We make fixture components and run our own press, machining and assembly lines. We can pay for tooling where the volume repays it. Our customers load workpieces into drilling, welding and assembly fixtures by hand and ask for a pneumatic hold-down toggle clamp. It swings an arm down onto the part and keeps holding if the air fails. It then swings clear so that the part lifts straight out. It works in coolant mist, oil and chips, for several hundred cycles a shift. This is a mid-priced catalogue product: cost matters, but a clamp that lets go costs us the customer.

It bolts to a flat fixture plate with four M6 bolts on a 19 x 32 mm pattern, 19 mm along the arm. Only the fasteners may go below the mounting face, and the plate runs on under the whole clamp. The user fits an M8 clamping spindle and 1/8 taper air fittings.

| Need | Target or limit |
|---|---|
| Volume | 10,000 a year |
| Load held, spindle innermost, no air | 227 kg |
| Innermost spindle place | at least 20 mm ahead of the front bolts |
| Spindle adjustment outward | at least 40 mm; lower rating allowed |
| Arm opening | at least 80° |
| Full move, either way | 1 s at most, without a hard knock |
| Air | clamps and releases at 4 to 6 bar; bears 9 bar |
| Length | 340 mm |
| Width | 95 mm |
| Height over mounting face | 90 mm closed, 165 mm open |
| Fixture plate | up to 25 mm thick |
| Mass, with mounting bolts | 1.2 kg |

**Design reasoning**

**What the held load does**

The 227 kg is 2.23 kN pushing up on the spindle while the air may be off. The linkage has to carry it, and the cylinder only has to move the linkage, lock it and break the lock again.

I put the arm's pivot 43 mm above the mounting face and 25 mm behind the front bolts. The innermost spindle place is then 22.5 mm ahead of those bolts and 47.5 mm from the pivot. The link meets the arm on a 17.8 mm radius, so it carries 2.23 × 47.5 / 17.8 = 5.9 kN. That force sizes nearly everything between the arm and the bolts.

**Folding the toggle under 90 mm**

The usual straight toggle stacks the lever above the link. The rod pin already stands 68 mm high when locked, so a 90 mm ceiling leaves about 15 mm for that lever, and the base would have to rise 90 mm instead of 50 to carry its pivot against 5.9 kN.

So I fold the lever down beside the link, from a pivot only 17 mm above the face. It is 51.5 mm long and works in tension, while the 24.5 mm link works in compression. Locked, the lever leans 7° and the link 4°, which is 3° past centre. The link's bridge then lands on a flat on the arm's back, and the load presses it harder onto that stop. Play and stretch should take about 1° of the 3°.

**Letting the cylinder rock**

The rod pin rises 22.6 mm between open and locked. A fixed cylinder would need a slotted rod end that slides under load and pushes sideways on the rod guide. A pivot behind the rear cap avoids that, but its cheeks must run about 150 mm further back: 2 × 150 × 20 × 2.5 mm of steel is 118 g, most of my spare mass. I hang the cylinder from trunnions on its front cap, and it rocks through 23°.

The trunnions sit 55 mm up. When the rear end hangs lowest, at 10° of tilt, the rear cap clears the fixture plate by 9 mm. With the trunnions at 52 mm it would clear by only 0.8 mm. Play at the trunnions and rod pin lets the rear end sink by 0.12 + (0.12 + 0.06) × 140 / 78 = 0.4 mm of that, and play at the lever's pivot and in the rod guide can take most of the rest. The plate behind the clamp would then have to be flat and kept clear of chips, which no drilling fixture can promise.

**Bore and stroke**

Releasing sets the bore. With the spindle set to clamp at half its rating, 1.1 kN, I estimate 220 N at the rod to break the lock. A 32 mm bore with a 12 mm rod gives (804 − 113) × 0.4 = 276 N at 4 bar. A 25 mm bore with a 10 mm rod gives (491 − 79) × 0.4 = 165 N and would stick. On the clamping side, 32 mm gives 483 N at 6 bar and 724 N at 9. The rod acts 51 mm from the lever's pivot when locked and still 18 mm when fully open, which at 4 bar still gives 322 × 0.018 = 5.8 N m at the lever. Through the link that is 5.8 × 14.7 / 49 = 1.7 N m at the arm's pivot, to swing an arm and a spindle of a few newtons.

The linkage uses 36.6 mm of a 40 mm stroke. The spare stays at the locked end, so the link's stop ends the move there and not the piston. At the open end a rubber buffer lands on the rear cap. A spear on each end of the piston enters a floating seal, over about the last 6 mm before lock and 18 mm before open, and the trapped air leaves past a needle the user sets. A magnet ring under the piston's wear ring can work a reed switch.

**Steel for 5.9 kN**

I separate the load paths. The base carries both linkage pivots, and its flanges lie directly under the bolt heads. The bracket is sandwiched below and carries only cylinder thrust, so it can be 2.5 mm mild steel. The base and link are 2.5 mm S355 and the arm 3 mm S355, all in a cold-forming grade because the bends are tight, and carbonitrided afterwards. The arm is one strip looped round a 9 mm slot for the spindle, with its two tails lying together at the pivots. That needs no milling.

The lever plates are bulged 3.4 mm outward to pass the rivet heads, which makes their pull eccentric, so they are quenched and tempered C45. At 2.97 kN each they see 64 MPa of tension and 2,965 × 3.4 / 23.3 = 433 MPa of bending, or half that bending if rivet and bush hold their ends square. Against a yield of 490 MPa that doesn't show a margin of 1.5. It has to be worked out, and may take a shallower bulge or thicker plates.

Every pivot of the linkage is a case-hardened bush on a 6 mm pin, packed with grease. Double shear is 5,930 / (2 × 28.3) = 105 MPa. Three pins are rivets. In stainless 304 I'd expect the lever's to yield at about 1.24 times the rating, under the usual margin of 1.5, and the one at the link's foot carries the same force. So the rivets are C45, tempered to yield at 490 MPa where 304 yields at about 230, which gives 1.24 × 490 / 230 = 2.6 times. They are ground to fill their holes, and only the tail is softened, to rivet over. The rod pin is a shoulder screw with a locknut, so the cylinder can come off. It bears the same force, so its drawing must still call for a yield of at least 1.5 / 1.24 × 230 = 280 MPa.

The held load tries to lift the front bolts. About the rear edge of the base's flange, the front pair takes 2.23 × 51.5 / 29 = 4.0 kN, or 2 kN a bolt. Tightening to 8 N m gives about 8 / (0.2 × 0.006) = 6.7 kN of preload. The flanged heads reach to within 1.4 mm of the base's bends, which shortens the flange's overhang but doesn't give its roots their margin.

**Cylinder body**

Caps and barrel are aluminium. A steel barrel alone would add 21 cm³ × 5.15 g/cm³ = 108 g, before any iron in the caps. Four tie rods hold the caps on, with sleeve nuts sunk inside them. At 9 bar the barrel's hoop stress is 0.9 × 16 / 2 = 7 MPa, where 6063-T6 yields at about 170. Seals are nitrile, and a wiper keeps chips off the rod guide. The hoses must have slack, since the cylinder rocks.

**Making 10,000**

That volume pays for press tools on the five sheet pieces. The pivot holes in base, link and arm are reamed after folding, through both walls at once, so the axes line up. Bushes, rivets, sleeve nuts and the rod pin are cold formed. The caps are die cast, which asks for 0.5° of draft outside, 2° in the pockets and even walls, and then machined where they seal or locate. Rod, piston and needles are turned from bar.

**Putting it together**

The cylinder is built and leak-tested first. The link is riveted to the arm and the arm to the base. The four mounting bolts go in next, because the lever plates will overhang their heads. Then come the rod, bushes, lever plates, last rivet and rod pin. The bracket slides up over the bolts, and the trunnion bushes enter from outside. The price is that the front mounting bolts are captive: replacing one means drilling off the lever rivet's tail and driving the rivet out. Cylinder seals can be changed by undoing the rod pin, swinging the lever plates aside to draw its bush, then undoing the trunnion screws and tie rods.

**Against the brief**

- 227 kg held: missed, since base and arm lack the usual margin of 1.5 and the lever plates' isn't shown, and to be tested. I estimate peaks near 340 MPa at the base's flange roots, just under S355's 355 MPa, with the hardening as extra. A more pessimistic estimate has base and arm yielding from about 0.85 to 1 kN and the arm lifting 3 mm. Base and arm must become machined steel forgings, worked out to bear 1.5 × 2.23 = 3.3 kN even on the pessimistic estimate, at some cost in mass. Sheet would need about √(3.3 / 0.85) = 2 times the thickness, which pushes the base's bends under the bolt heads. A pull test on a locked clamp must settle it before the rating is printed.
- Holding without air: the geometry does it; the 2° left under load is to be confirmed in the same test.
- Spindle: met, 22.5 mm ahead of the bolts with 48 mm of adjustment. I expect only 80 kg at mid-slot and 50 kg at the tip.
- Opening: met, 92°.
- Move time and soft stops: to be tested with the needles set. I estimate that the rear cushion can squeeze its air about 16 to 1, so a needle nearly shut could stall the end of the opening move. If no setting is both soft and quick, the rear spear must be shortened.
- Clamping at 4 bar, with 804 × 0.4 = 322 N: to be tested against a set spindle.
- Release at 4 bar: likely at half load, with 276 N against an estimated 220 N, but to be tested with seal friction and coolant-washed pivots; missed at full load, where I expect it to need 2 × 220 = 440 N, or 6.4 bar. The instructions limit the spindle setting to half of what its place bears. Is that enough for the buyer? A 40 mm bore would give (1,257 − 113) × 0.4 = 458 N, too close to those 440 N to promise without a trial, and its taller, heavier cylinder has yet to be fitted within 90 mm and 1.2 kg.
- 9 bar: the barrel meets it; the assembled cylinder is to be pressure-tested.
- Length 305 mm, width 83 mm, height 79.5 mm closed and 146 mm open: met without spindle and air fittings. The front port leaves its fitting under 14 mm below the 90 mm, so I must ask the buyer whether that limit includes it.
- Only fasteners below the face: met on paper by 9 mm under the rear cap, of which play can take nearly 1 mm; to be tested, also among chips.
- Interfaces: met, with 6.6 mm holes on the 19 x 32 mm pattern, a 9 mm slot for the M8 spindle and a 1/8 port in each cap. The ports are tapped parallel, so the taper fittings need sealant.
- 25 mm plate: met; the bolts stand 35 mm below the face and the nut needs 5.2 mm.
- Mass: the budget is 0.92 kg and my piece-by-piece estimate 1.05 kg, both inside 1.2 kg. The higher estimate leaves 0.15 kg for strengthening base and arm; to be weighed with them.
- Pivot wear over several hundred cycles a shift: to be tested, since the joints have grease but no seals. Corrosion in coolant mist belongs in that test, and fatigue is to be worked out with the forgings.
- Volume: the processes suit it, forging included. Cost: not costed, and the forgings add to it; to be worked out before release.

The open linkage can pinch fingers, so the fixture has to guard it. The arm can also crush a hand that is loading the part, so the instructions demand two-hand control of its valve or an interlocked guard.

The model below doesn't have the forged base and arm yet, and they hold up its release.

design.py (build123d, millimetres) builds the pieces and their assembly, and ends with product, the parts list, where each made piece names the folder of its shop programs. Its other words: bodies: what moves as one, the first standing still; joins: how the copies of a body hold; joints: a tree, each at 0 in the pose drawn; flexible: thin and springy; stops: copies that meet at the end of a range; loops: pins that close a linkage; order: each copy with the way it comes from, and how far; show: about six seconds of the product at work; stands: false if it is held, hung or bolted down; mounted: what a wall, door or bench holds; yearly: how many are made in a year; spec: the ratings, loads, sizes and flows of such a product; drives: what moves each axis; tools: tool points with their payload. Part 1 of 2:

FILE: design.py
"""Pneumatic hold-down toggle clamp, 227 kg, with a 32 x 40 tie-rod cylinder.

x is the height above the mounting face, y runs across the bracket, z along the arm.
Places in the linkage are (x, z), with z counted from the rear edge of the bracket's web.
"""
import math

from build123d import *


# Bracket
THIN = 2.5  # sheet of bracket, base and link
THIN_BEND = 2  # inside radius
BRACKET_W = 54
WEB_L = 52
CHEEK_FRONT = 19  # height of the cheek's front corner
CHEEK_REAR = 6.5
CHEEK_EYE_R = 10
TRUNNION = (55, -44.3)  # high enough to keep the rear cap 9 off the fixture plate
TRUNNION_HOLE = 12.2
COLLAR_D = 16
COLLAR_L = 3

# Mounting face: four M6 on 19 x 32
BOLT_REAR = 22
BOLT_ALONG = 19
BOLT_ACROSS = 32
BOLT_HOLE = 6.6
BOLT_L = 40  # threaded to the head
BOLT_FLANGE_D, BOLT_FLANGE_T = 13.5, 2  # flanged socket heads hold the base down close to its bends
BOLTS = [(side * BOLT_ACROSS / 2, z) for z in (BOLT_REAR, BOLT_REAR + BOLT_ALONG) for side in (-1, 1)]

# Toggle linkage
ARM_PIVOT = (43, 16)
LEVER_PIVOT = (17, 38.4)
LEVER_L = 51.5  # lever pivot to rod pin
LINK_L = 24.5
LEVER_LEAN = 17
LOCK_LEAN = 7  # the lever's lean when locked
PAST_CENTRE = 3  # angle between link and lever when locked; play and stretch take 1 of it under the rated load
OPENING = 92  # of the arm, from locked
BUSH_HOLE, PIN_HOLE = 9, 6  # both reamed H7
SIDE_PLAY = 0.2

# Base
BASE_GAP = 6.8  # between its walls, and between the link's plates
BASE_BACK = -1
FOLD_LOW = 16.5  # lower edge of the fold that joins the walls
FOLD_HIGH = 36.5
BASE_HEEL = (13.5, 8)  # where the walls turn down to the flanges
BASE_SHOULDER = 27  # height of the walls' front corner
BASE_SADDLE = (35, 28)  # hollow under the link
BASE_EYE_R = 7
FLANGE_W = 45.6
FLANGE_BEHIND, FLANGE_BEFORE = 10, 10.5  # the bolts

# Arm, as it lies when locked
THICK = 3  # sheet of arm and lever
THICK_BEND = 3
ARM_UNDER = 36
ARM_H = 16
ARM_TOP = ARM_UNDER + ARM_H
ARM_TIP = 119
SLOT_W = 9  # takes an M8 spindle
PLY_GAP = 0.1  # between the two tails
NECK = 54.5  # middle of the joggle from slot to tails
NECK_ANGLE = 40
ARM_BELLY, BELLY_END = (26.5, 38), (33.5, 47)  # deepens the arm under the link, and stays deep through the joggle's first bend
RUN_OUT = (-2.5, 2)  # where it rises to the slot's underside, along the joggle's slant from its middle
TAIL_R = 8
STOP_FRONT, STOP_L = 48.5, 6  # the land on its back that the link's bridge meets

# Lever plate
LEVER_W = 15.5
LEVER_TOP = 7  # beyond the rod pin
LEVER_BULGE = 3.4  # clears the rivet heads
LEVER_JOGGLE, LEVER_BEND = 30, 4.5
BULGE_FROM, BULGE_TO = 13, 41.5  # middles of the joggles, from the pivot

# Link
LINK_EYE_R = 7
LINK_WAIST = 4  # clears the base as the clamp opens
BRIDGE_OUT = 13.5  # from the line of the holes
BRIDGE_TOP = 20.5

# Pivot bushes and pins
BUSH_PLAY, BUSH_EDGE = 0.12, 0.3
BUSH_D = BUSH_HOLE - BUSH_PLAY
EDGE = 0.3  # lead-in of collars, trunnion bushes, sleeve nuts and cushion chambers
SHORT_BUSH_L = BASE_GAP - 2 * SIDE_PLAY  # slips into the fork, and keeps it from pinching the arm
LONG_BUSH_L = BASE_GAP + 2 * THIN + 2 * SIDE_PLAY
PIN_PLAY = 0.04  # of the rod pin; the tempered rivets are ground to fill plates and bush
RIVET_D = PIN_HOLE
RIVET_HEAD_D = 10
RIVET_TAIL_D = 9
RIVET_HEAD_H, RIVET_HEAD_R = 1.6, 1
SHORT_GRIP = BASE_GAP + 2 * THIN
LONG_GRIP = LONG_BUSH_L + 2 * THICK

# Rod pin: a shoulder screw with the head of an ISO 4762 M6
M6, M6_FLATS, M6_NUT_H, M6_HEAD_D, M6_KEY = 6, 10, 5.2, 10, 5
SOCKET_DEPTH, HEAD_EDGE, TIP_EDGE = 0.55, 1 / 12, 0.6  # the first two as shares of a screw's diameter
ROD_PIN_D, ROD_PIN_SHOULDER, ROD_PIN_L = PIN_HOLE - PIN_PLAY, LONG_GRIP - 0.3, 27  # plain through both lever plates
M5, M5_PITCH, M5_FLATS, M5_NUT_H = 5, 0.8, 8, 4.7  # its thread and locknut
ROD_PIN_NECK_D = M5 - 0.65 * M5_PITCH  # the rolled thread's blank
KNURL = (0.1, 0.8)  # from, to, as shares of a head's height
WASHER_D, WASHER_BORE, WASHER_T = 10, 5.3, 1  # ISO 7089 M5

# Cylinder. Along a cap, sizes count from the face that meets the barrel.
BORE = 32
STROKE = 40  # from the rear cap; the linkage locks after 36.6
BARREL_D = 36
BARREL_L = 98.5
BARREL_LEAD = (0.5, 1.4)  # lead-in for the seals: across, along
CAP_W = 45.4
CAP_L = 27.5
CAP_R = 2
CAP_EDGE = 0.3  # breaks the rims that facing leaves sharp
CAP_DRAFT = 0.5
CORE_DRAFT = 2
POCKET_W = 42.4
POCKET_DEEP = 23.5
POCKET_OVER_PORT = 13
POCKET_OVER_TRUNNION = 6.5
POCKET_R = 1.2
PORT_BLOCK_W = 26  # keeps 3 of metal beside the rear port and needle
TRUNNION_BOSS_W = 13
POCKET_ACROSS = 39.5  # of the front cap, which leaves a floor under each trunnion's counterbore
CORNER_BOSS_D = 13.6
RIB_W = 3
NOSE_D = 28
NOSE_L = 15
NOSE_DRAFT = 1.2
REAR_BOSS_D = 25
DISH_D, DISH_DEPTH = 18, 1.5
TIE_PITCH = 33
TIE_HOLE, TIE_HOLE_EDGE = 6.3, 0.5
TIE_POCKET_D = 10
TIE_FLOOR = 6
TIES = [(a * TIE_PITCH / 2, b * TIE_PITCH / 2) for a, b in ((-1, -1), (1, -1), (1, 1), (-1, 1))]
TIE_WIRE = 5.3  # blank of a rolled M6
TIE_THREAD, TIE_THREAD_L = 6, 10
TIE_NUT_D, TIE_NUT_L, TIE_NUT_KEY, TIE_NUT_SOCKET = 9.5, 10, 6, 3.5
TIE_L = BARREL_L + 2 * (TIE_FLOOR + TIE_NUT_L - TIE_NUT_SOCKET)

# Spigots, cushions and air ways
CORD = 1.5  # of all O-rings
GLAND_DEPTH, GLAND_W = 1.2, 2  # squeezes that cord by a fifth
LIP = 0.5  # how far a cup's free lip stands over its fitted size
CUSHION_LIP = 0.3
SPIGOT_D, SPIGOT_L = BORE - 0.1, 6
SPIGOT_GLAND = -4
CHAMBER_D, CHAMBER_END = 17, 10
REAR_CHAMBER_END = 20  # bored for the long spear
REAR_CORE_D, REAR_CORE_END = 14.4, 23.5  # and runs on as cast
CUSHION_D = 16
CUSHION_GROOVE_D, CUSHION_GROOVE_W, CUSHION_GROOVE = 21, 3.5, -4.5
PORT_AT = 7.5
PORT_SIDE = -4
PORT_D, PORT_PITCH, PORT_DRILL = 9.73, 0.907, 8.8  # 1/8 PT (Rc 1/8); its 1:16 taper is drawn and tapped parallel
PORT_THREAD_END, PORT_DRILL_END = 15, 12.2  # heights over the cylinder's axis, as are the needle's
PASSAGE_D, PASSAGE_END = 4, 3.5
NEEDLE_SIDE = 7
NEEDLE_TOP = 22.4
NEEDLE_BORE, NEEDLE_BORE_END = 6, 16.4  # the shut needle's head stays in the reamed length
NEEDLE_THREAD, NEEDLE_PITCH = 5, 0.5
NEEDLE_THREAD_END, NEEDLE_DRILL_END = 10, 8.8
NEEDLE_GLAND = -3.6
NEEDLE_SLOT_W, NEEDLE_SLOT_DEPTH = 0.8, 1
BLEED_D, BLEED_HIGH = 2, 10.4
HOLE_LEAD = 0.4  # at the mouths of ports and needle bores

# Rod guide and trunnion seats in the front cap
THROAT_D = 14.4
ROD_BUSH_D, ROD_BUSH_L, ROD_BUSH_END = 14, 12, 34  # pressed in from the barrel's side, up to a shoulder
ROD_BUSH_PRESS = 0.04  # on the diameter
BUSH_SHOULDER_D = 13
ROD_SEAL_D, ROD_SEAL_W, ROD_SEAL_AT = 18, 5, 35.5
MOUTH_D, MOUTH_EDGE = 16, 0.5  # the seal is folded in through it
KIDNEY_R, KIDNEY_W, KIDNEY_ARC, KIDNEY_DEPTH = 12.7, 2.6, 45, 10
TRUNNION_SEAT = 22.2
TRUNNION_PILOT_D, TRUNNION_PILOT_END = 12, 20.7  # a counterbore locates the bush and takes the thrust
TRUNNION_THREAD, TRUNNION_DRILL = 8, 6.8
TRUNNION_THREAD_END, TRUNNION_DRILL_END = 11.7, 9.8
TRUNNION_BUSH_D, TRUNNION_BUSH_BORE = TRUNNION_PILOT_D - 0.04, 8.2
TRUNNION_FLANGE_D, TRUNNION_FLANGE, TRUNNION_ROOT_R = 14.5, 1.4, 0.3
TRUNNION_BUSH_L = BRACKET_W / 2 + COLLAR_L + SIDE_PLAY + TRUNNION_FLANGE - TRUNNION_PILOT_END
TRUNNION_SCREW_L = 20
SPRING_WASHER_D, SPRING_WASHER_BORE, SPRING_WASHER_T = 12.7, 8.5, 2

# Rod
ROD_D = 12
ROD_PLAY, STEM_PLAY = 0.06, 0.04
ROD_R = (ROD_D - ROD_PLAY) / 2
ROD_END = 7.5  # beyond the pin
ROD_TIP = (1.2, 3)  # across, along
TONGUE_T, TONGUE_L = BASE_GAP - 2 * SIDE_PLAY, 10.3
SEAL_LEAD = (0.6, 2)  # at the shoulder, which is the end that passes the rod seal
STEM_D, STEM_PITCH, STEM_L, STEM_THREAD_L = 8, 1.25, 20, 13.5
STEM_R, STEM_LEAD = (STEM_D - STEM_PLAY) / 2, 0.8
PILOT_D, PILOT_L, PILOT_BORE_L = 8.5, 4, 8  # centres the piston, whose bore also clears the thread's run-out
PILOT_R = (PILOT_D - STEM_PLAY) / 2

# Piston, from its front face rearward
BUFFER_D, BUFFER_BORE, BUFFER_T = 30, 15, 2
PISTON_D, PISTON_L = 31.6, BARREL_L - 2 * SPIGOT_L - BUFFER_T - STROKE
PISTON_EDGE, STEM_EDGE = 0.5, 0.2
LAND = 2  # beside each groove
CUP_D, CUP_GROOVE_W = 24, 4
WEAR_D, WEAR_W, WEAR_PLAY = 28.8, 7, 0.2
MAGNET_BORE, MAGNET_T, MAGNET_PLAY = 24, 3, 0.2
WAIST_D = 17
FRONT_SPEAR_L, REAR_SPEAR_L = 15, 24  # the rear one from the buffer's face
SPEAR_LEAD = (0.8, 2.5)
SPEAR_END = PISTON_L + BUFFER_T + REAR_SPEAR_L
PISTON_TAP_DRILL, PISTON_THREAD_END, PISTON_DRILL_END = 6.8, 8.5, 11.5
HOLLOW_D, HOLLOW_FROM, PISTON_SOCKET = 10, 19, 8  # the rear spear is hollow, and takes a 10 mm key
WEAR_GROOVE = PISTON_L - 2 * LAND - CUP_GROOVE_W - WEAR_W - WEAR_PLAY
WEAR_MIDDLE = WEAR_GROOVE + (WEAR_W + WEAR_PLAY) / 2
PISTON_GROOVES = [(CUP_D, LAND, CUP_GROOVE_W), (CUP_D, PISTON_L - LAND - CUP_GROOVE_W, CUP_GROOVE_W),  # diameter, start, width
                  (WAIST_D, 2 * LAND + CUP_GROOVE_W, WEAR_GROOVE - 3 * LAND - CUP_GROOVE_W),
                  (WEAR_D, WEAR_GROOVE, WEAR_W + WEAR_PLAY), (MAGNET_BORE, WEAR_MIDDLE - (MAGNET_T + MAGNET_PLAY) / 2, MAGNET_T + MAGNET_PLAY),
                  (BUFFER_BORE, PISTON_L, BUFFER_T)]


def sin(angle):
    return math.sin(math.radians(angle))


def cos(angle):
    return math.cos(math.radians(angle))


def tan(angle):
    return math.tan(math.radians(angle))


def polar(start, length, angle):
    return start[0] + length * cos(angle), start[1] + length * sin(angle)


def heading(a, b):
    return math.degrees(math.atan2(b[1] - a[1], b[0] - a[0]))


def corner_angle(a, b, opposite):
    return math.degrees(math.acos((a * a + b * b - opposite * opposite) / (2 * a * b)))


LINK_LOCK_LEAN = LOCK_LEAN - PAST_CENTRE
LOCKED_PIN = polar(LEVER_PIVOT, LEVER_L, -LOCK_LEAN)
LOCKED_FOOT = polar(LOCKED_PIN, -LINK_L, -LINK_LOCK_LEAN)
CRANK = math.dist(ARM_PIVOT, LOCKED_FOOT)
ROD_PIN = polar(LEVER_PIVOT, LEVER_L, -LEVER_LEAN)
LINK_FOOT = polar(ARM_PIVOT, CRANK, heading(ARM_PIVOT, ROD_PIN) + corner_angle(CRANK, math.dist(ARM_PIVOT, ROD_PIN), LINK_L))
ARM_LIFT = heading(ARM_PIVOT, LOCKED_FOOT) - heading(ARM_PIVOT, LINK_FOOT)
LINK_LEAN = -heading(LINK_FOOT, ROD_PIN)
TILT = 90 - heading(TRUNNION, ROD_PIN)
EXTENSION = math.dist(TRUNNION, ROD_PIN)
TO_LOCK = math.dist(TRUNNION, LOCKED_PIN) - EXTENSION
OPEN_FOOT = polar(ARM_PIVOT, CRANK, heading(ARM_PIVOT, LOCKED_FOOT) - OPENING)
OPEN_PIN = polar(LEVER_PIVOT, LEVER_L, heading(LEVER_PIVOT, OPEN_FOOT) - corner_angle(LEVER_L, math.dist(LEVER_PIVOT, OPEN_FOOT), LINK_L))
TO_OPEN = math.dist(TRUNNION, OPEN_PIN) - EXTENSION
STOP_REAR = polar((ARM_TOP, STOP_FRONT), STOP_L, -90 - LINK_LOCK_LEAN)
BRIDGE_FOOT = math.dist(LOCKED_FOOT, STOP_REAR) * cos(heading(LOCKED_FOOT, STOP_REAR) + LINK_LOCK_LEAN)  # the locked stop: it lands flat on the arm's back
ROD_REACH = EXTENSION + TO_OPEN + CAP_L / 2 + SPIGOT_L + STROKE  # pin to the piston's front face: the open stop is the buffer on the rear cap
ROD_SHOULDER = ROD_REACH - FRONT_SPEAR_L
STEM_END = ROD_SHOULDER + STEM_L
LIFT = (1.5 * CAP_L + BARREL_L) * cos(TILT) + CAP_W / 2 * sin(TILT) - TRUNNION[1]  # the rear cap's lowest edge is at z = 0


def outline(corners, plane=Plane.XZ):
    """A sketch through corners (u, v), or (u, v, radius) where they are rounded."""
    runs = []
    for before, corner, after in zip(corners[-1:] + corners[:-1], corners, corners[1:] + corners[:1]):
        radius = corner[2] if len(corner) > 2 else 0
        way = heading(before, corner)
        turn = (heading(corner, after) - way + 180) % 360 - 180
        reach = radius * tan(abs(turn) / 2)
        runs.append((polar(corner, -reach, way), polar(corner, reach, way + turn), -math.copysign(radius, turn)))
    with BuildSketch(plane) as sketch:
        with BuildLine():
            for (start, end, radius), following in zip(runs, runs[1:] + runs[:1]):
                if radius:
                    RadiusArc(start, end, radius)
                if math.dist(end, following[0]) > 1e-6:
                    Line(end, following[0])
        make_face()
    return sketch.sketch


def eye(centre, radius, start, end):
    """Corners whose roundings join to one arc about centre, between two directions."""
    count = math.ceil(abs(end - start) / 100)
    step = (end - start) / count
    return [(*polar(centre, radius / cos(step / 2), start + (k + 0.5) * step), radius) for k in range(count)]


def touching(point, centre, radius, side):
    """The direction from centre to where a line from point touches the circle."""
    return heading(centre, point) + side * math.degrees(math.acos(radius / math.dist(point[:2], centre)))


def bent(path, thickness):
    """The section of a sheet whose middle follows path; each bend is (u, v, inside radius)."""
    ways = [heading(a, b) for a, b in zip(path, path[1:])]
    sides = {1: [], -1: []}
    for point, way, onward in zip(path, ways[:1] + ways, ways + ways[-1:]):
        turn = (onward - way + 180) % 360 - 180
        for side, corners in sides.items():
            radius = point[2] + thickness * (side * turn < 0) if len(point) > 2 else 0
            corners.append((*polar(point, side * thickness / 2 / cos(turn / 2), way + turn / 2 + 90), radius))
    return sides[1] + sides[-1][::-1]


def drilled(steps, point=118, lead=0):
    """The half section of a hole from z = 0 down, through (diameter, depth) steps; the last ends in the drill's point."""
    corners, top = [(0, 0)], 0
    for diameter, depth in steps:
        corners += [(diameter / 2, -top), (diameter / 2, -depth)]
        top = depth
    if lead:
        corners[1:2] = [(steps[0][0] / 2 + lead, 0), (steps[0][0] / 2, -lead)]
    return corners + [(0, -top - steps[-1][0] / 2 / tan(point / 2))]


def tube(outside, bore, length, edge):
    """The half section of a ring on z = 0, with its edges broken."""
    a, b = bore / 2, outside / 2
    return [(a + edge, 0), (b - edge, 0), (b, edge), (b, length - edge), (b - edge, length), (a + edge, length), (a, length - edge), (a, edge)]


def turned(section):
    with BuildPart() as piece:
        revolve(outline(section), Axis.Z)
    return piece.part


# Outlines of the sheet pieces seen from the side, and the paths of their bends
CHEEK_CORNERS = (CHEEK_FRONT, WEB_L, 8), (CHEEK_REAR, 0, 3)
CHEEK = [(0, WEB_L), CHEEK_CORNERS[0],
         *eye(TRUNNION, CHEEK_EYE_R, touching(CHEEK_CORNERS[0], TRUNNION, CHEEK_EYE_R, -1), touching(CHEEK_CORNERS[1], TRUNNION, CHEEK_EYE_R, 1) - 360),
         CHEEK_CORNERS[1], (0, 0)]
CHEEK_Y = (BRACKET_W - THIN) / 2
BRACKET_PATH = [(TRUNNION[0] + 2 * CHEEK_EYE_R, -CHEEK_Y), (THIN / 2, -CHEEK_Y, THIN_BEND), (THIN / 2, CHEEK_Y, THIN_BEND), (TRUNNION[0] + 2 * CHEEK_EYE_R, CHEEK_Y)]

WALL_Y = (BASE_GAP + THIN) / 2
FLANGE_REAR, FLANGE_FRONT = BOLT_REAR - FLANGE_BEHIND, BOLT_REAR + BOLT_ALONG + FLANGE_BEFORE
FLANGE_ROOT = 2 * THIN + THIN_BEND  # height at which the bend ends
FOLD_ROOT = BASE_BACK + THIN + THIN_BEND
WALL_REAR = (FOLD_HIGH, FOLD_ROOT + 2, 3)
WALL = [(FLANGE_ROOT, FLANGE_FRONT), (BASE_SHOULDER, FLANGE_FRONT, 8), (*BASE_SADDLE, 8),
        *eye(ARM_PIVOT, BASE_EYE_R, touching(BASE_SADDLE, ARM_PIVOT, BASE_EYE_R, -1), touching(WALL_REAR, ARM_PIVOT, BASE_EYE_R, 1)),
        WALL_REAR, (FOLD_HIGH, BASE_BACK), (FOLD_LOW, BASE_BACK), (FOLD_LOW, FOLD_ROOT + 1, 2), (*BASE_HEEL, 6), (FLANGE_ROOT + 2, FLANGE_REAR, 3), (FLANGE_ROOT, FLANGE_REAR)]
FOLD_PATH = [(-WALL_Y, FLANGE_FRONT), (-WALL_Y, BASE_BACK + THIN / 2, THIN_BEND), (WALL_Y, BASE_BACK + THIN / 2, THIN_BEND), (WALL_Y, FLANGE_FRONT)]
FLANGE_PATH = [(FLANGE_ROOT + 1, WALL_Y), (1.5 * THIN, WALL_Y, THIN_BEND), (1.5 * THIN, FLANGE_W / 2)]
FLANGE_R = 3

ARM_SIDE = [(ARM_TOP, ARM_TIP), (ARM_TOP, STOP_FRONT), STOP_REAR,
            *eye(ARM_PIVOT, TAIL_R, touching(STOP_REAR, ARM_PIVOT, TAIL_R, -1), touching(ARM_BELLY, ARM_PIVOT, TAIL_R, 1) - 360),
            (*ARM_BELLY, 15), (*BELLY_END, 8), (BELLY_END[0], NECK + 5), (ARM_UNDER, NECK + 5), (ARM_UNDER, ARM_TIP)]
RAMP = [(BELLY_END[0], RUN_OUT[0]), (ARM_UNDER, RUN_OUT[1], 8)]
TAIL_Y, LOOP_Y = (PLY_GAP + THICK) / 2, (SLOT_W + THICK) / 2
NECK_RUN = (LOOP_Y - TAIL_Y) / tan(NECK_ANGLE)
ARM_LEG = [(TAIL_Y, ARM_PIVOT[1] - 2 * TAIL_R), (TAIL_Y, NECK - NECK_RUN / 2, THICK_BEND), (LOOP_Y, NECK + NECK_RUN / 2, THICK_BEND),
           (LOOP_Y, ARM_TIP - THICK / 2, THICK_BEND)]  # the round tip is two square bends
ARM_PATH = [(-y, *rest) for y, *rest in ARM_LEG] + ARM_LEG[::-1]

LEVER_SIDE = [*eye((0, 0), LEVER_W / 2, 90, 270), (LEVER_L + LEVER_TOP, -LEVER_W / 2, 3.5), (LEVER_L + LEVER_TOP, LEVER_W / 2, 3.5)]
JOGGLE_RUN = LEVER_BULGE / tan(LEVER_JOGGLE)
LEVER_PATH = [(-LEVER_W, THICK / 2), (BULGE_FROM - JOGGLE_RUN / 2, THICK / 2, LEVER_BEND), (BULGE_FROM + JOGGLE_RUN / 2, THICK / 2 + LEVER_BULGE, LEVER_BEND),
              (BULGE_TO - JOGGLE_RUN / 2, THICK / 2 + LEVER_BULGE, LEVER_BEND), (BULGE_TO + JOGGLE_RUN / 2, THICK / 2, LEVER_BEND), (LEVER_L + LEVER_W, THICK / 2)]

WAIST = (LINK_L / 2, -LINK_WAIST, 12)
WAIST_TOUCH = touching(WAIST, (0, 0), LINK_EYE_R, -1)
LINK_SIDE = [(BRIDGE_FOOT, BRIDGE_OUT), (BRIDGE_FOOT, LINK_EYE_R, 1.3), *eye((0, 0), LINK_EYE_R, 90, WAIST_TOUCH + 360), WAIST,
             *eye((LINK_L, 0), LINK_EYE_R, -180 - WAIST_TOUCH, 90), (BRIDGE_TOP, LINK_EYE_R, 1.3), (BRIDGE_TOP, BRIDGE_OUT)]
LINK_PATH = [(-WALL_Y, -2 * LINK_EYE_R), (-WALL_Y, BRIDGE_OUT - THIN / 2, THIN_BEND), (WALL_Y, BRIDGE_OUT - THIN / 2, THIN_BEND), (WALL_Y, -2 * LINK_EYE_R)]


def make_bracket():
    with BuildPart() as bracket:
        extrude(outline(bent(BRACKET_PATH, THIN), Plane.XY), 2 * WEB_L, both=True)
        extrude(outline(CHEEK), BRACKET_W, both=True, mode=Mode.INTERSECT)
        with Locations(Plane.XZ), Locations(TRUNNION):
            Hole(TRUNNION_HOLE / 2)
        with Locations(Plane.YZ), Locations(*BOLTS):
            Hole(BOLT_HOLE / 2)
    return bracket.part


def make_base():
    """Two walls that carry the pivots, folded from one blank, each with a bolting flange."""
    with BuildPart() as flange:
        extrude(outline(bent(FLANGE_PATH, THIN), Plane.XY), FLANGE_FRONT)
        plan = [(0, FLANGE_REAR), (FLANGE_W / 2, FLANGE_REAR, FLANGE_R), (FLANGE_W / 2, FLANGE_FRONT, FLANGE_R), (0, FLANGE_FRONT)]
        extrude(outline(plan, Plane.YZ), FLANGE_ROOT, both=True, mode=Mode.INTERSECT)
    with BuildPart() as base:
        extrude(outline(bent(FOLD_PATH, THIN), Plane.YZ), 2 * ARM_PIVOT[0], both=True)
        extrude(outline(WALL), FLANGE_W, both=True, mode=Mode.INTERSECT)
        add(flange.part)
        mirror(flange.part, Plane.XZ)
        with Locations(Plane.YZ), Locations(*BOLTS):
            Hole(BOLT_HOLE / 2)
        with Locations(Plane.XZ):
            with Locations(ARM_PIVOT):
                Hole(PIN_HOLE / 2)
            with Locations(LEVER_PIVOT):
                Hole(BUSH_HOLE / 2)
    return base.part


def make_arm():
    """A strip looped round the spindle's slot; its two tails lie together in the linkage."""
    with BuildPart() as arm:
        extrude(outline(bent(ARM_PATH, THICK), Plane.YZ), 2 * ARM_TOP, both=True)
        extrude(outline(ARM_SIDE), 2 * SLOT_W, both=True, mode=Mode.INTERSECT)
        for side in (-1, 1):
            slant = Plane((0, side * (TAIL_Y + LOOP_Y) / 2, NECK), (1, 0, 0), (0, -cos(NECK_ANGLE), side * sin(NECK_ANGLE)))
            extrude(outline([*RAMP, (ARM_UNDER, ARM_H), (0, ARM_H), (0, RUN_OUT[0])], slant), THICK, both=True, mode=Mode.SUBTRACT)
        with Locations(Plane.XZ), Locations(ARM_PIVOT, LOCKED_FOOT):
            Hole(BUSH_HOLE / 2)
    return arm.part


def make_lever_plate():
    with BuildPart() as plate:
        extrude(outline(bent(LEVER_PATH, THICK), Plane.XY), LEVER_W, both=True)
        extrude(outline(LEVER_SIDE), LEVER_W, both=True, mode=Mode.INTERSECT)
        with Locations(Plane.XZ), Locations((0, 0), (LEVER_L, 0)):
            Hole(PIN_HOLE / 2)
    return plate.part


def make_link():
    """Two plates astride the arm; the bridge that joins them is the toggle's stop."""
    with BuildPart() as link:
        extrude(outline(bent(LINK_PATH, THIN), Plane.YZ), 2 * LINK_L, both=True)
        extrude(outline(LINK_SIDE), BRIDGE_OUT, both=True, mode=Mode.INTERSECT)
        with Locations(Plane.XZ):
            with Locations((0, 0)):
                Hole(PIN_HOLE / 2)
            with Locations((LINK_L, 0)):
                Hole(BUSH_HOLE / 2)
    return link.part


def make_short_bush():
    with BuildPart() as bush:
        revolve(outline(tube(BUSH_D, PIN_HOLE, SHORT_BUSH_L, BUSH_EDGE)), Axis.Z)
    return bush.part


def make_long_bush():
    with BuildPart() as bush:
        revolve(outline(tube(BUSH_D, PIN_HOLE, LONG_BUSH_L, BUSH_EDGE)), Axis.Z)
    return bush.part


def rivet_section(grip):
    return [(0, RIVET_HEAD_H), (RIVET_HEAD_D / 2, RIVET_HEAD_H, RIVET_HEAD_R), (RIVET_HEAD_D / 2, 0), (RIVET_D / 2, 0), (RIVET_D / 2, -grip),
            (RIVET_TAIL_D / 2, -grip), (RIVET_TAIL_D / 2, -grip - RIVET_HEAD_H, RIVET_HEAD_R), (0, -grip - RIVET_HEAD_H)]


def make_short_rivet():
    with BuildPart() as rivet:
        revolve(outline(rivet_section(SHORT_GRIP)), Axis.Z)
    return rivet.part


def make_long_rivet():
    with BuildPart() as rivet:
        revolve(outline(rivet_section(LONG_GRIP)), Axis.Z)
    return rivet.part


def make_trunnion_collar():
    with BuildPart() as collar:
        revolve(outline(tube(COLLAR_D, TRUNNION_HOLE, COLLAR_L, EDGE)), Axis.Z)
    return collar.part


def make_trunnion_bush():
    """It goes in from outside, through the cheek into the cap's counterbore. The screw clamps it, and the cheek stays free under its flange."""
    with BuildPart() as bush:
        Cylinder(TRUNNION_FLANGE_D / 2, TRUNNION_FLANGE, align=(Align.CENTER, Align.CENTER, Align.MIN))
        Cylinder(TRUNNION_BUSH_D / 2, TRUNNION_BUSH_L, align=(Align.CENTER, Align.CENTER, Align.MIN))
        fillet(bush.edges().filter_by(GeomType.CIRCLE).group_by(Axis.Z)[1].sort_by(SortBy.RADIUS)[0], TRUNNION_ROOT_R)
        Hole(TRUNNION_BUSH_BORE / 2)
        ends = bush.edges().filter_by(GeomType.CIRCLE).group_by(Axis.Z)
        chamfer([ends[-1].sort_by(SortBy.RADIUS)[-1], ends[0].sort_by(SortBy.RADIUS)[0]], EDGE)
    return bush.part


def cap_block():
    with BuildPart() as block:
        with BuildSketch():
            RectangleRounded(CAP_W, CAP_W, CAP_R)
        extrude(amount=CAP_L, taper=CAP_DRAFT)
    return block.part


def front_cap_shell():
    """The die casting's outside: four pockets round the nose, as deep as port and trunnions allow."""
    with BuildSketch(Plane.XY.offset(CAP_L)) as pockets:
        Rectangle(POCKET_W, POCKET_ACROSS)
        Circle(NOSE_D / 2, mode=Mode.SUBTRACT)
        with Locations(*TIES):
            Circle(CORNER_BOSS_D / 2, mode=Mode.SUBTRACT)
        for angle in (45, -45):
            Rectangle(2 * CAP_W, RIB_W, rotation=angle, mode=Mode.SUBTRACT)
        fillet(pockets.vertices(), POCKET_R)
    under, *sides, over = pockets.sketch.faces().sort_by(Axis.X)
    with BuildPart() as shell:
        add(cap_block())
        extrude([under, *sides], -POCKET_DEEP, taper=CORE_DRAFT, mode=Mode.SUBTRACT)
        extrude(over, -POCKET_OVER_PORT, taper=CORE_DRAFT, mode=Mode.SUBTRACT)
        with BuildSketch(Plane.XY.offset(CAP_L - POCKET_DEEP)):
            Rectangle(TRUNNION_BOSS_W, POCKET_W)
        extrude(amount=POCKET_DEEP - POCKET_OVER_TRUNNION, taper=CORE_DRAFT)
        with Locations((0, 0, CAP_L)):
            Cone(NOSE_D / 2, NOSE_D / 2 - NOSE_L * tan(NOSE_DRAFT), NOSE_L, align=(Align.CENTER, Align.CENTER, Align.MIN))
        fillet(shell.edges().sort_by(Axis.Z)[-1], 1)
    return shell.part


def rear_cap_shell():
    """The die casting's outside: one pocket round a dished boss, with a solid block round port and needle."""
    with BuildSketch(Plane.XY.offset(CAP_L)) as pocket:
        Rectangle(POCKET_W, POCKET_W)
        with Locations(*TIES):
            Circle(CORNER_BOSS_D / 2, mode=Mode.SUBTRACT)
        for angle in (45, -45):
            with Locations(Rot(0, 0, angle)), GridLocations(POCKET_W * math.sqrt(2), 0, 2, 1):
                Circle(CORNER_BOSS_D / 4, mode=Mode.SUBTRACT)
        fillet(pocket.vertices(), POCKET_R)
    floor = CAP_L - POCKET_DEEP
    with BuildPart() as shell:
        add(cap_block())
        extrude(pocket.sketch, -POCKET_DEEP, taper=CORE_DRAFT, mode=Mode.SUBTRACT)
        with Locations((0, 0, floor)):
            Cone(REAR_BOSS_D / 2 + POCKET_DEEP * tan(CORE_DRAFT), REAR_BOSS_D / 2, POCKET_DEEP, align=(Align.CENTER, Align.CENTER, Align.MIN))
        with BuildSketch(Plane.XY.offset(floor)):
            Rectangle(POCKET_W / 2 + 0.5, PORT_BLOCK_W, align=(Align.MIN, Align.CENTER))
        extrude(amount=POCKET_DEEP - POCKET_OVER_PORT, taper=CORE_DRAFT)
        dish = [(0, CAP_L), (DISH_D / 2, CAP_L), (DISH_D / 2 - DISH_DEPTH / 2, CAP_L - DISH_DEPTH, 1.5), (0, CAP_L - DISH_DEPTH)]
        revolve(outline(dish), Axis.Z, mode=Mode.SUBTRACT)
    return shell.part


SPIGOT_GLAND_D = BORE - 2 * GLAND_DEPTH
SPIGOT_LEAD = [(SPIGOT_D / 2 - 0.5, -SPIGOT_L), (SPIGOT_D / 2, 0.5 - SPIGOT_L)]
SPIGOT = [(0, 0), (0, -SPIGOT_L), *SPIGOT_LEAD, (SPIGOT_D / 2, SPIGOT_GLAND), (SPIGOT_GLAND_D / 2, SPIGOT_GLAND),
          (SPIGOT_GLAND_D / 2, SPIGOT_GLAND + GLAND_W), (SPIGOT_D / 2, SPIGOT_GLAND + GLAND_W), (SPIGOT_D / 2, 0)]
CHAMBER_LEAD = [(CHAMBER_D / 2 + EDGE, -SPIGOT_L), (CHAMBER_D / 2, EDGE - SPIGOT_L)]
CHAMBER = [(0, -SPIGOT_L), *CHAMBER_LEAD, (CHAMBER_D / 2, CUSHION_GROOVE), (CUSHION_GROOVE_D / 2, CUSHION_GROOVE),
           (CUSHION_GROOVE_D / 2, CUSHION_GROOVE + CUSHION_GROOVE_W), (CHAMBER_D / 2, CUSHION_GROOVE + CUSHION_GROOVE_W), (CHAMBER_D / 2, CHAMBER_END), (0, CHAMBER_END)]
NOSE_END = CAP_L + NOSE_L
ROD_BUSH_AT = ROD_BUSH_END - ROD_BUSH_L
BUSH_SEAT = [(THROAT_D / 2, CHAMBER_END), (THROAT_D / 2, ROD_BUSH_AT - 1), (ROD_BUSH_D / 2, ROD_BUSH_AT), (ROD_BUSH_D / 2, ROD_BUSH_END), (BUSH_SHOULDER_D / 2, ROD_BUSH_END)]
MOUTH_LEAD = [(MOUTH_D / 2, NOSE_END - MOUTH_EDGE), (MOUTH_D / 2 + MOUTH_EDGE, NOSE_END)]
ROD_GUIDE = [(0, CHAMBER_END), *BUSH_SEAT, (BUSH_SHOULDER_D / 2, ROD_SEAL_AT),
             (ROD_SEAL_D / 2, ROD_SEAL_AT), (ROD_SEAL_D / 2, ROD_SEAL_AT + ROD_SEAL_W), (MOUTH_D / 2, ROD_SEAL_AT + ROD_SEAL_W), *MOUTH_LEAD, (0, NOSE_END)]
REAR_CORE = [(REAR_CORE_D / 2 + (REAR_CORE_END - REAR_CHAMBER_END) * tan(CORE_DRAFT), REAR_CHAMBER_END), (REAR_CORE_D / 2, REAR_CORE_END, 1.5), (0, REAR_CORE_END)]


def machined_cap(shell):
    """What both caps share: spigot, cushion chamber, tie-rod holes, port, and the bleed past the cushion needle."""
    top = CAP_W / 2
    port = [(PORT_D, top - PORT_THREAD_END), (PORT_DRILL, top - PORT_DRILL_END)]
    needle = [(NEEDLE_BORE, top - NEEDLE_BORE_END), (NEEDLE_THREAD, top - NEEDLE_THREAD_END), (NEEDLE_THREAD - NEEDLE_PITCH, top - NEEDLE_DRILL_END)]
    with BuildPart() as cap:
        add(shell)
        chamfer(cap.edges().group_by(Axis.Z)[0], CAP_EDGE)
        revolve(outline(SPIGOT), Axis.Z)
        revolve(outline(CHAMBER), Axis.Z, mode=Mode.SUBTRACT)
        with Locations(Plane.XY.offset(CAP_L)), Locations(*TIES):
            CounterBoreHole(TIE_HOLE / 2, TIE_POCKET_D / 2, CAP_L - TIE_FLOOR)
        with Locations(Rot(180, 0, 0)), Locations(*TIES):
            CounterSinkHole(TIE_HOLE / 2, TIE_HOLE / 2 + TIE_HOLE_EDGE, TIE_FLOOR, 90)
        for side, steps, passage in ((PORT_SIDE, port, PASSAGE_D), (NEEDLE_SIDE, needle, BLEED_D)):
            with Locations(Location((top, side, PORT_AT), (0, 90, 0))):
                add(turned(drilled(steps, lead=HOLE_LEAD)), mode=Mode.SUBTRACT)
                add(turned(drilled([(passage, top - PASSAGE_END)])), mode=Mode.SUBTRACT)
        with Locations(Location((BLEED_HIGH, NEEDLE_SIDE, -SPIGOT_L), (180, 0, 0))):
            add(turned(drilled([(BLEED_D, SPIGOT_L + PORT_AT)])), mode=Mode.SUBTRACT)
    return cap.part


def spigot_cores():
    """Two kidneys that core out the heavy metal under the trunnion bosses."""
    with BuildPart() as cores:
        with BuildSketch(Plane.XY.offset(-SPIGOT_L - 0.5)):
            for middle in (90, 270):
                SlotArc(CenterArc((0, 0), KIDNEY_R, middle - KIDNEY_ARC / 2, KIDNEY_ARC, mode=Mode.PRIVATE), KIDNEY_W)
        extrude(amount=KIDNEY_DEPTH, taper=CORE_DRAFT)
    return cores.part


def make_front_cap():
    trunnion = [(TRUNNION_PILOT_D, TRUNNION_SEAT - TRUNNION_PILOT_END), (TRUNNION_THREAD, TRUNNION_SEAT - TRUNNION_THREAD_END), (TRUNNION_DRILL, TRUNNION_SEAT - TRUNNION_DRILL_END)]
    facing = [(CAP_W, 0), (CAP_W, CAP_L), (TRUNNION_SEAT - CAP_EDGE, CAP_L), (TRUNNION_SEAT, CAP_L - CAP_EDGE), (TRUNNION_SEAT, CAP_EDGE), (TRUNNION_SEAT - CAP_EDGE, 0)]
    with BuildPart() as cap:
        add(machined_cap(front_cap_shell()))
        revolve(outline(ROD_GUIDE), Axis.Z, mode=Mode.SUBTRACT)
        add(spigot_cores(), mode=Mode.SUBTRACT)
        for side in (-1, 1):  # both trunnion sides are faced, and their edges broken
            extrude(outline([(side * y, z) for y, z in facing], Plane.YZ), CAP_W, both=True, mode=Mode.SUBTRACT)
        with Locations(*(Location((0, side * TRUNNION_SEAT, CAP_L / 2), (-90 * side, 0, 0)) for side in (-1, 1))):
            add(turned(drilled(trunnion, 140, EDGE)), mode=Mode.SUBTRACT)
    return cap.part


def make_rear_cap():
    with BuildPart() as cap:
        add(machined_cap(rear_cap_shell()))
        revolve(outline([(0, CHAMBER_END), (CHAMBER_D / 2, CHAMBER_END), (CHAMBER_D / 2, REAR_CHAMBER_END), *REAR_CORE]), Axis.Z, mode=Mode.SUBTRACT)
    return cap.part


def make_barrel():
    across, along = BARREL_LEAD
    a, b = BORE / 2, BARREL_D / 2
    with BuildPart() as barrel:
        revolve(outline([(a + across, 0), (b, 0), (b, BARREL_L), (a + across, BARREL_L), (a, BARREL_L - along), (a, along)]), Axis.Z)
    return barrel.part


def make_tie_rod():
    with BuildPart() as rod:
        Cylinder(TIE_WIRE / 2, TIE_L)
        with Locations((0, 0, (TIE_L - TIE_THREAD_L) / 2), (0, 0, (TIE_THREAD_L - TIE_L) / 2)):
            Cylinder(TIE_THREAD / 2, TIE_THREAD_L)
    return rod.part


def make_sleeve_nut():
    with BuildPart() as nut:
        Cylinder(TIE_NUT_D / 2, TIE_NUT_L, align=(Align.CENTER, Align.CENTER, Align.MIN))
        chamfer(nut.edges().filter_by(GeomType.CIRCLE), EDGE)
        Hole(TIE_THREAD / 2)
        with BuildSketch(Plane.XY.offset(TIE_NUT_L)):
            RegularPolygon(TIE_NUT_KEY / 2 + 0.05, 6, major_radius=False)
        extrude(amount=-TIE_NUT_SOCKET, mode=Mode.SUBTRACT)
    return nut.part


NEEDLE_HEAD_R, NEEDLE_NECK_R = NEEDLE_BORE / 2 - 0.05, NEEDLE_BORE / 2 - GLAND_DEPTH
NEEDLE_COLLAR, NEEDLE_THREAD_FROM, NEEDLE_THREAD_TO = -4.2, -5.7, -11.1
NEEDLE_RELIEF_R, NEEDLE_LEAD = 2, 0.4
NEEDLE_CONE, NEEDLE_TIP = (1.3, -12.6), (0.5, -15.6)  # shuts in 1 1/4 turns, over two turns before the head seats
NEEDLE = [(0, 0), (NEEDLE_HEAD_R, 0), (NEEDLE_HEAD_R, NEEDLE_GLAND + GLAND_W), (NEEDLE_NECK_R, NEEDLE_GLAND + GLAND_W), (NEEDLE_NECK_R, NEEDLE_GLAND), (NEEDLE_HEAD_R, NEEDLE_GLAND),
          (NEEDLE_HEAD_R, NEEDLE_COLLAR), (NEEDLE_RELIEF_R, NEEDLE_COLLAR), (NEEDLE_RELIEF_R, NEEDLE_THREAD_FROM), (NEEDLE_THREAD / 2, NEEDLE_THREAD_FROM), (NEEDLE_THREAD / 2, NEEDLE_THREAD_TO + NEEDLE_LEAD),
          (NEEDLE_THREAD / 2 - NEEDLE_LEAD, NEEDLE_THREAD_TO), (NEEDLE_CONE[0], NEEDLE_THREAD_TO), NEEDLE_CONE, NEEDLE_TIP, (0, NEEDLE_TIP[1])]


def make_cushion_needle():
    with BuildPart() as needle:
        revolve(outline(NEEDLE), Axis.Z)
        Box(NEEDLE_SLOT_W, 2 * NEEDLE_BORE, 2 * NEEDLE_SLOT_DEPTH, mode=Mode.SUBTRACT)
    return needle.part


STEM = [(STEM_R - STEM_LEAD, -STEM_END), (STEM_R, STEM_LEAD - STEM_END), (STEM_R, -ROD_SHOULDER - PILOT_L - 0.5), (PILOT_R, -ROD_SHOULDER - PILOT_L),
        (PILOT_R, -ROD_SHOULDER), (ROD_R - SEAL_LEAD[0], -ROD_SHOULDER)]


def make_piston_rod():
    """About its pin: a flat tongue goes between the link's plates, a threaded stem carries the piston."""
    with BuildPart() as rod:
        revolve(outline([(0, ROD_END), (ROD_R - ROD_TIP[0], ROD_END), (ROD_R, ROD_END - ROD_TIP[1]), (ROD_R, SEAL_LEAD[1] - ROD_SHOULDER), *STEM[::-1], (0, -STEM_END)]), Axis.Z)
        with Locations(*((0, side * (TONGUE_T + ROD_D) / 2, -TONGUE_L) for side in (-1, 1))):
            Box(2 * ROD_D, ROD_D, 2 * TONGUE_L, align=(Align.CENTER, Align.CENTER, Align.MIN), mode=Mode.SUBTRACT)
        with Locations(Plane.XZ):
            Hole(BUSH_HOLE / 2)
    return rod.part


FRONT_SPEAR = [(CUSHION_D / 2 - SPEAR_LEAD[0], -FRONT_SPEAR_L), (CUSHION_D / 2, SPEAR_LEAD[1] - FRONT_SPEAR_L), (CUSHION_D / 2, 0),
               (PISTON_D / 2 - PISTON_EDGE, 0), (PISTON_D / 2, PISTON_EDGE)]
REAR_SPEAR = [(CUSHION_D / 2 - SPEAR_LEAD[0], SPEAR_END), (CUSHION_D / 2, SPEAR_END - SPEAR_LEAD[1]), (CUSHION_D / 2, PISTON_L),
              (PISTON_D / 2 - PISTON_EDGE, PISTON_L), (PISTON_D / 2, PISTON_L - PISTON_EDGE)]


def make_piston():
    """One piece with both cushion spears. The rod screws into a blind hole, so no air passes along it."""
    stem_hole = [(PILOT_D, PILOT_BORE_L), (STEM_D, FRONT_SPEAR_L + PISTON_THREAD_END), (PISTON_TAP_DRILL, FRONT_SPEAR_L + PISTON_DRILL_END)]
    with BuildPart() as piston:
        revolve(outline([(0, -FRONT_SPEAR_L), *FRONT_SPEAR, *REAR_SPEAR[::-1], (0, SPEAR_END)]), Axis.Z)
        for d, start, width in PISTON_GROOVES:
            revolve(outline([(d / 2, start), (BORE, start), (BORE, start + width), (d / 2, start + width)]), Axis.Z, mode=Mode.SUBTRACT)
        with Locations(Location((0, 0, -FRONT_SPEAR_L), (180, 0, 0))):
            add(turned(drilled(stem_hole, 140, STEM_EDGE)), mode=Mode.SUBTRACT)
        with Locations((0, 0, SPEAR_END)):
            add(turned(drilled([(HOLLOW_D, SPEAR_END - HOLLOW_FROM)], 140)), mode=Mode.SUBTRACT)
        with BuildSketch(Plane.XY.offset(SPEAR_END)):
            RegularPolygon(HOLLOW_D / 2 + 0.05, 6, major_radius=False)
        extrude(amount=-PISTON_SOCKET, mode=Mode.SUBTRACT)
    return piston.part


def socket_head(d, head, key, knurl=0.18):
    """An ISO 4762 head on z = 0, with a straight knurl of that depth."""
    with BuildPart() as body:
        Cylinder(head / 2, d, align=(Align.CENTER, Align.CENTER, Align.MIN))
        chamfer(body.edges().sort_by(Axis.Z)[-1], HEAD_EDGE * d)
        with BuildSketch(Plane.XY.offset(d)):
            RegularPolygon(key / 2, 6, major_radius=False)
        extrude(amount=-SOCKET_DEPTH * d, mode=Mode.SUBTRACT)
        with BuildSketch(Plane.XY.offset(KNURL[0] * d)):
            with PolarLocations(head / 2, 36):
                RegularPolygon(knurl, 4)
        extrude(amount=(KNURL[1] - KNURL[0]) * d, mode=Mode.SUBTRACT)
    return body.part

def make_rod_pin_screw():
    """The toggle's load bears on its ground shoulder; the thread only carries the locknut."""
    with BuildPart() as screw:
        r, neck = ROD_PIN_D / 2, ROD_PIN_SHOULDER + M5_PITCH
        revolve(outline([(0, 0), (r, 0), (r, EDGE - ROD_PIN_SHOULDER), (r - EDGE, -ROD_PIN_SHOULDER), (ROD_PIN_NECK_D / 2, -ROD_PIN_SHOULDER), (ROD_PIN_NECK_D / 2, -neck),
                         (M5 / 2, -neck), (M5 / 2, -ROD_PIN_L), (0, -ROD_PIN_L)]), Axis.Z)
        add(socket_head(M6, M6_HEAD_D, M6_KEY, 0.1))
    return screw.part


# Bought parts
def make_socket_screw(d, length, head, key):
    with BuildPart() as screw:
        Cylinder(d / 2, length, align=(Align.CENTER, Align.CENTER, Align.MAX))
        chamfer(screw.edges().sort_by(Axis.Z)[0], TIP_EDGE)
        add(socket_head(d, head, key))
    return screw.part


def make_mounting_bolt():
    with BuildPart() as bolt:
        add(make_socket_screw(M6, BOLT_L, M6_HEAD_D, M6_KEY))
        revolve(outline([(0, 0), (BOLT_FLANGE_D / 2, 0), (BOLT_FLANGE_D / 2, 0.6 * BOLT_FLANGE_T), (M6_HEAD_D / 2 - 0.5, BOLT_FLANGE_T), (0, BOLT_FLANGE_T)]), Axis.Z)
    return bolt.part


def hexagon(flats, height):
    r, edge = flats / 2, 0.06 * flats
    with BuildPart() as body:
        with BuildSketch():
            RegularPolygon(r, 6, major_radius=False)
        extrude(amount=height)
        revolve(outline([(0, 0), (r - 0.1, 0), (1.18 * r, edge), (1.18 * r, height - edge), (r - 0.1, height), (0, height)]), Axis.Z, mode=Mode.INTERSECT)
    return body.part


def make_nut():
    with BuildPart() as nut:
        add(hexagon(M6_FLATS, M6_NUT_H))
        Hole(M6 / 2)
    return nut.part


def make_locknut():
    with BuildPart() as nut:
        add(hexagon(M5_FLATS, M5_NUT_H))
        with Locations((0, 0, M5_NUT_H)):
            Cone(3.75, 3.2, 1.5, align=(Align.CENTER, Align.CENTER, Align.MIN))
        Hole(M5 / 2)
    return nut.part


def make_washer():
    with BuildPart() as washer:
        Cylinder(WASHER_D / 2, WASHER_T, align=(Align.CENTER, Align.CENTER, Align.MIN))
        Hole(WASHER_BORE / 2)
    return washer.part


def make_spring_washer():
    with BuildPart() as washer:
        Cylinder(SPRING_WASHER_D / 2, SPRING_WASHER_T, align=(Align.CENTER, Align.CENTER, Align.MIN))
        Hole(SPRING_WASHER_BORE / 2)
        with Locations(Location((SPRING_WASHER_D / 2, 0, SPRING_WASHER_T / 2), (30, 0, 0))):
            Box(SPRING_WASHER_D / 2, 0.3, 4 * SPRING_WASHER_T, mode=Mode.SUBTRACT)
    return washer.part


def make_o_ring(bore):
    with BuildPart() as ring:
        Torus((bore + CORD) / 2, CORD / 2)
    return ring.part


def make_rod_bush():
    with BuildPart() as bush:
        revolve(outline(tube(ROD_BUSH_D + ROD_BUSH_PRESS, ROD_D, ROD_BUSH_L, 0.2)), Axis.Z)
    return bush.part


def make_rod_seal():
    """A cup that opens toward the piston, with a wiper lip on its back."""
    a, b, h = ROD_R, ROD_SEAL_D / 2, ROD_SEAL_W
    with BuildPart() as seal:
        revolve(outline([(a, 0.2), (a + 1, 0.2), ((a + b) / 2, 1.8), (b - 1, 0.2), (b, 0.2), (b, h), (MOUTH_D / 2, h), (MOUTH_D / 2, h + 1), (a + 0.8, h + 2),
                         (a, h + 2), (a, h + 1.4), (a + 0.1, h), (a - LIP, 1.4), (a - LIP, 0.8)]), Axis.Z)
    return seal.part


def make_piston_cup():
    """Its outer lip is drawn as moulded, standing into the barrel that it presses on."""
    a, b, h = CUP_D / 2, BORE / 2, CUP_GROOVE_W - 0.5
    with BuildPart() as cup:
        revolve(outline([(a, 0), (b - 0.4, 0), (b + LIP, h - 1), (b + LIP, h - 0.4), (b, h), (b - 1.2, h), ((a + b) / 2, 2), (a + 1.4, h), (a, h)]), Axis.Z)
    return cup.part


def make_cushion_seal():
    """It floats in its groove: one face shuts as the spear enters, the other lets air by for the return."""
    # The notches in the face toward the piston are left out
    a, b, h = CUSHION_D / 2, CUSHION_GROOVE_D / 2 - 0.2, CUSHION_GROOVE_W - 0.3
    with BuildPart() as seal:
        revolve(outline([(a - CUSHION_LIP, 0.6), (a + 0.3, 0), (b, 0), (b, h), (a + 0.6, h), (a - CUSHION_LIP, 1.4)]), Axis.Z)
    return seal.part


def make_wear_ring():
    with BuildPart() as ring:
        Cylinder(BORE / 2 - 0.03, WEAR_W)
        Hole(WEAR_D / 2)
        Box(BORE, 1, 2 * WEAR_W, align=(Align.MIN, Align.CENTER, Align.CENTER), mode=Mode.SUBTRACT)
    return ring.part


def make_magnet():
    """A slit ring of rubber-bonded ferrite, which the wear ring covers."""
    with BuildPart() as magnet:
        Cylinder(WEAR_D / 2 - MAGNET_PLAY, MAGNET_T)
        Hole(MAGNET_BORE / 2)
        Box(BORE, 1, 2 * MAGNET_T, align=(Align.MAX, Align.CENTER, Align.CENTER), mode=Mode.SUBTRACT)
    return magnet.part


def make_piston_buffer():
    """It ends the opening stroke on the rear cap; its grooves let the air behind the piston again."""
    with BuildPart() as buffer:
        Cylinder(BUFFER_D / 2, BUFFER_T, align=(Align.CENTER, Align.CENTER, Align.MIN))
        Hole(BUFFER_BORE / 2)
        with Locations((0, 0, BUFFER_T)), PolarLocations(BUFFER_D / 3, 4):
            Box(BUFFER_D / 2, 2, BUFFER_T * 0.8, mode=Mode.SUBTRACT)
    return buffer.part


def spot(place, y=0):
    return place[0], y, place[1] + LIFT


def on_pivot(place, y, side):
    """On a pivot's axis at y, with z pointing toward that side."""
    return Location(spot(place, y), (-90 * side, 0, 0))


FRAME = Pos(0, 0, LIFT)
ARM = Pos(spot(ARM_PIVOT)) * Rot(0, ARM_LIFT, 0) * Pos(-ARM_PIVOT[0], 0, -ARM_PIVOT[1])
LEVER = Pos(spot(LEVER_PIVOT)) * Rot(0, LEVER_LEAN, 0)
LINK = Pos(spot(LINK_FOOT)) * Rot(0, LINK_LEAN, 0)
CYLINDER = Pos(spot(TRUNNION)) * Rot(0, TILT, 0)
FLIP = Rot(180, 0, 0)
FRONT = CYLINDER * Pos(0, 0, -CAP_L / 2)
REAR = FRONT * Pos(0, 0, -BARREL_L) * FLIP
ROD = CYLINDER * Pos(0, 0, EXTENSION)
PISTON = ROD * Pos(0, 0, -ROD_REACH) * FLIP
CAPS = (FRONT, REAR)
CUPS = (PISTON * Pos(0, 0, LAND + CUP_GROOVE_W) * FLIP, PISTON * Pos(0, 0, PISTON_L - LAND - CUP_GROOVE_W))
NEEDLE_SEAT = Location((NEEDLE_TOP, NEEDLE_SIDE, PORT_AT), (0, 90, 0))
SIDES = (-1, 1)
WASHER_Y = TRUNNION_PILOT_END + TRUNNION_BUSH_L

if __name__ == "__main__":
    lever_plate, short_bush, long_bush, short_rivet = make_lever_plate(), make_short_bush(), make_long_bush(), make_short_rivet()
    collar, trunnion_bush, spring_washer = make_trunnion_collar(), make_trunnion_bush(), make_spring_washer()
    trunnion_screw, bolt, nut = make_socket_screw(TRUNNION_THREAD, TRUNNION_SCREW_L, 13, 6), make_mounting_bolt(), make_nut()
    tie_rod, sleeve_nut, needle, cushion_seal = make_tie_rod(), make_sleeve_nut(), make_cushion_needle(), make_cushion_seal()
    piston_cup, barrel_ring, needle_ring = make_piston_cup(), make_o_ring(29), make_o_ring(3.5)
    assembly = Compound(children=[
        FRAME * make_bracket(),  # Bracket-1
        *[on_pivot(TRUNNION, side * BRACKET_W / 2, side) * collar for side in SIDES],  # Trunnion collar
        FRAME * make_base(),  # Base-1
        *[FRAME * Location((2 * THIN, y, z), (0, 90, 0)) * bolt for y, z in BOLTS],  # Mounting bolt
        *[FRAME * Location((0, y, z), (0, -90, 0)) * nut for y, z in BOLTS],  # Mounting nut
        ARM * make_arm(),  # Arm-1
        LINK * make_link(),  # Link-1
        *[LEVER * turn * Pos(0, LONG_BUSH_L / 2, 0) * lever_plate for turn in (FLIP, Location())],  # Lever plate
        *[on_pivot(place, -SHORT_BUSH_L / 2, 1) * short_bush for place in (ARM_PIVOT, LINK_FOOT)],  # Short bush
        *[on_pivot(place, -SHORT_GRIP / 2, -1) * short_rivet for place in (ARM_PIVOT, LINK_FOOT)],  # Short rivet
        *[on_pivot(place, -LONG_BUSH_L / 2, 1) * long_bush for place in (LEVER_PIVOT, ROD_PIN)],  # Long bush
        on_pivot(LEVER_PIVOT, -LONG_GRIP / 2, -1) * make_long_rivet(),  # Long rivet-1
        on_pivot(ROD_PIN, -LONG_GRIP / 2, -1) * make_rod_pin_screw(),  # Rod pin screw-1
        on_pivot(ROD_PIN, LONG_GRIP / 2, 1) * make_washer(),  # Rod pin washer-1
        on_pivot(ROD_PIN, LONG_GRIP / 2 + WASHER_T, 1) * make_locknut(),  # Rod pin locknut-1
        *[on_pivot(TRUNNION, side * WASHER_Y, -side) * trunnion_bush for side in SIDES],  # Trunnion bush
        *[on_pivot(TRUNNION, side * WASHER_Y, side) * spring_washer for side in SIDES],  # Spring washer
        *[on_pivot(TRUNNION, side * (WASHER_Y + SPRING_WASHER_T), side) * trunnion_screw for side in SIDES],  # Trunnion screw
        FRONT * make_front_cap(),  # Front cap-1
        REAR * make_rear_cap(),  # Rear cap-1
        FRONT * Pos(0, 0, -BARREL_L) * make_barrel(),  # Barrel-1
        *[FRONT * Pos(x, y, -BARREL_L / 2) * tie_rod for x, y in TIES],  # Tie rod
        *[cap * Pos(x, y, TIE_FLOOR) * sleeve_nut for cap in CAPS for x, y in TIES],  # Sleeve nut
        *[cap * Pos(0, 0, SPIGOT_GLAND + GLAND_W / 2) * barrel_ring for cap in CAPS],  # Barrel O-ring
        *[cap * Pos(0, 0, CUSHION_GROOVE + CUSHION_GROOVE_W) * FLIP * cushion_seal for cap in CAPS],  # Cushion seal
        *[cap * NEEDLE_SEAT * needle for cap in CAPS],  # Cushion needle
        *[cap * NEEDLE_SEAT * Pos(0, 0, NEEDLE_GLAND + GLAND_W / 2) * needle_ring for cap in CAPS],  # Needle O-ring
        FRONT * Pos(0, 0, ROD_BUSH_AT) * make_rod_bush(),  # Rod bush-1
        FRONT * Pos(0, 0, ROD_SEAL_AT) * make_rod_seal(),  # Rod seal-1
        ROD * make_piston_rod(),  # Piston rod-1
        PISTON * make_piston(),  # Piston-1
        *[place * piston_cup for place in CUPS],  # Piston cup
        PISTON * Pos(0, 0, WEAR_MIDDLE) * make_wear_ring(),  # Wear ring-1
        PISTON * Pos(0, 0, WEAR_MIDDLE) * make_magnet(),  # Magnet-1
        PISTON * Pos(0, 0, PISTON_L) * make_piston_buffer(),  # Piston buffer-1
    ])


def made(name, material, finish, **more):
    return {name: {"folder": name.lower().replace(" ", "_"), "material": material, "finish": finish, **more}}


def seal(name, bought):
    return {name: {"bought": bought, "material": "rubber NBR", "finish": "black rubber"}}


def thread(male, d, pitch, start, end):
    return {"male": male, "d": d, "pitch": pitch, "from": list(start), "to": list(end)}


def copies(name, count):
    return [f"{name}-{k + 1}" for k in range(count)]


def put(names, way, travel, **more):
    return {"put": [names] if isinstance(names, str) else names, "from": way, "travel": travel, **more}


def within(place, x, y, z):
    return list((place * Pos(x, y, z)).position)


AHEAD, BEHIND, OVER = [sin(TILT), 0, cos(TILT)], [-sin(TILT), 0, -cos(TILT)], [cos(TILT), 0, -sin(TILT)]
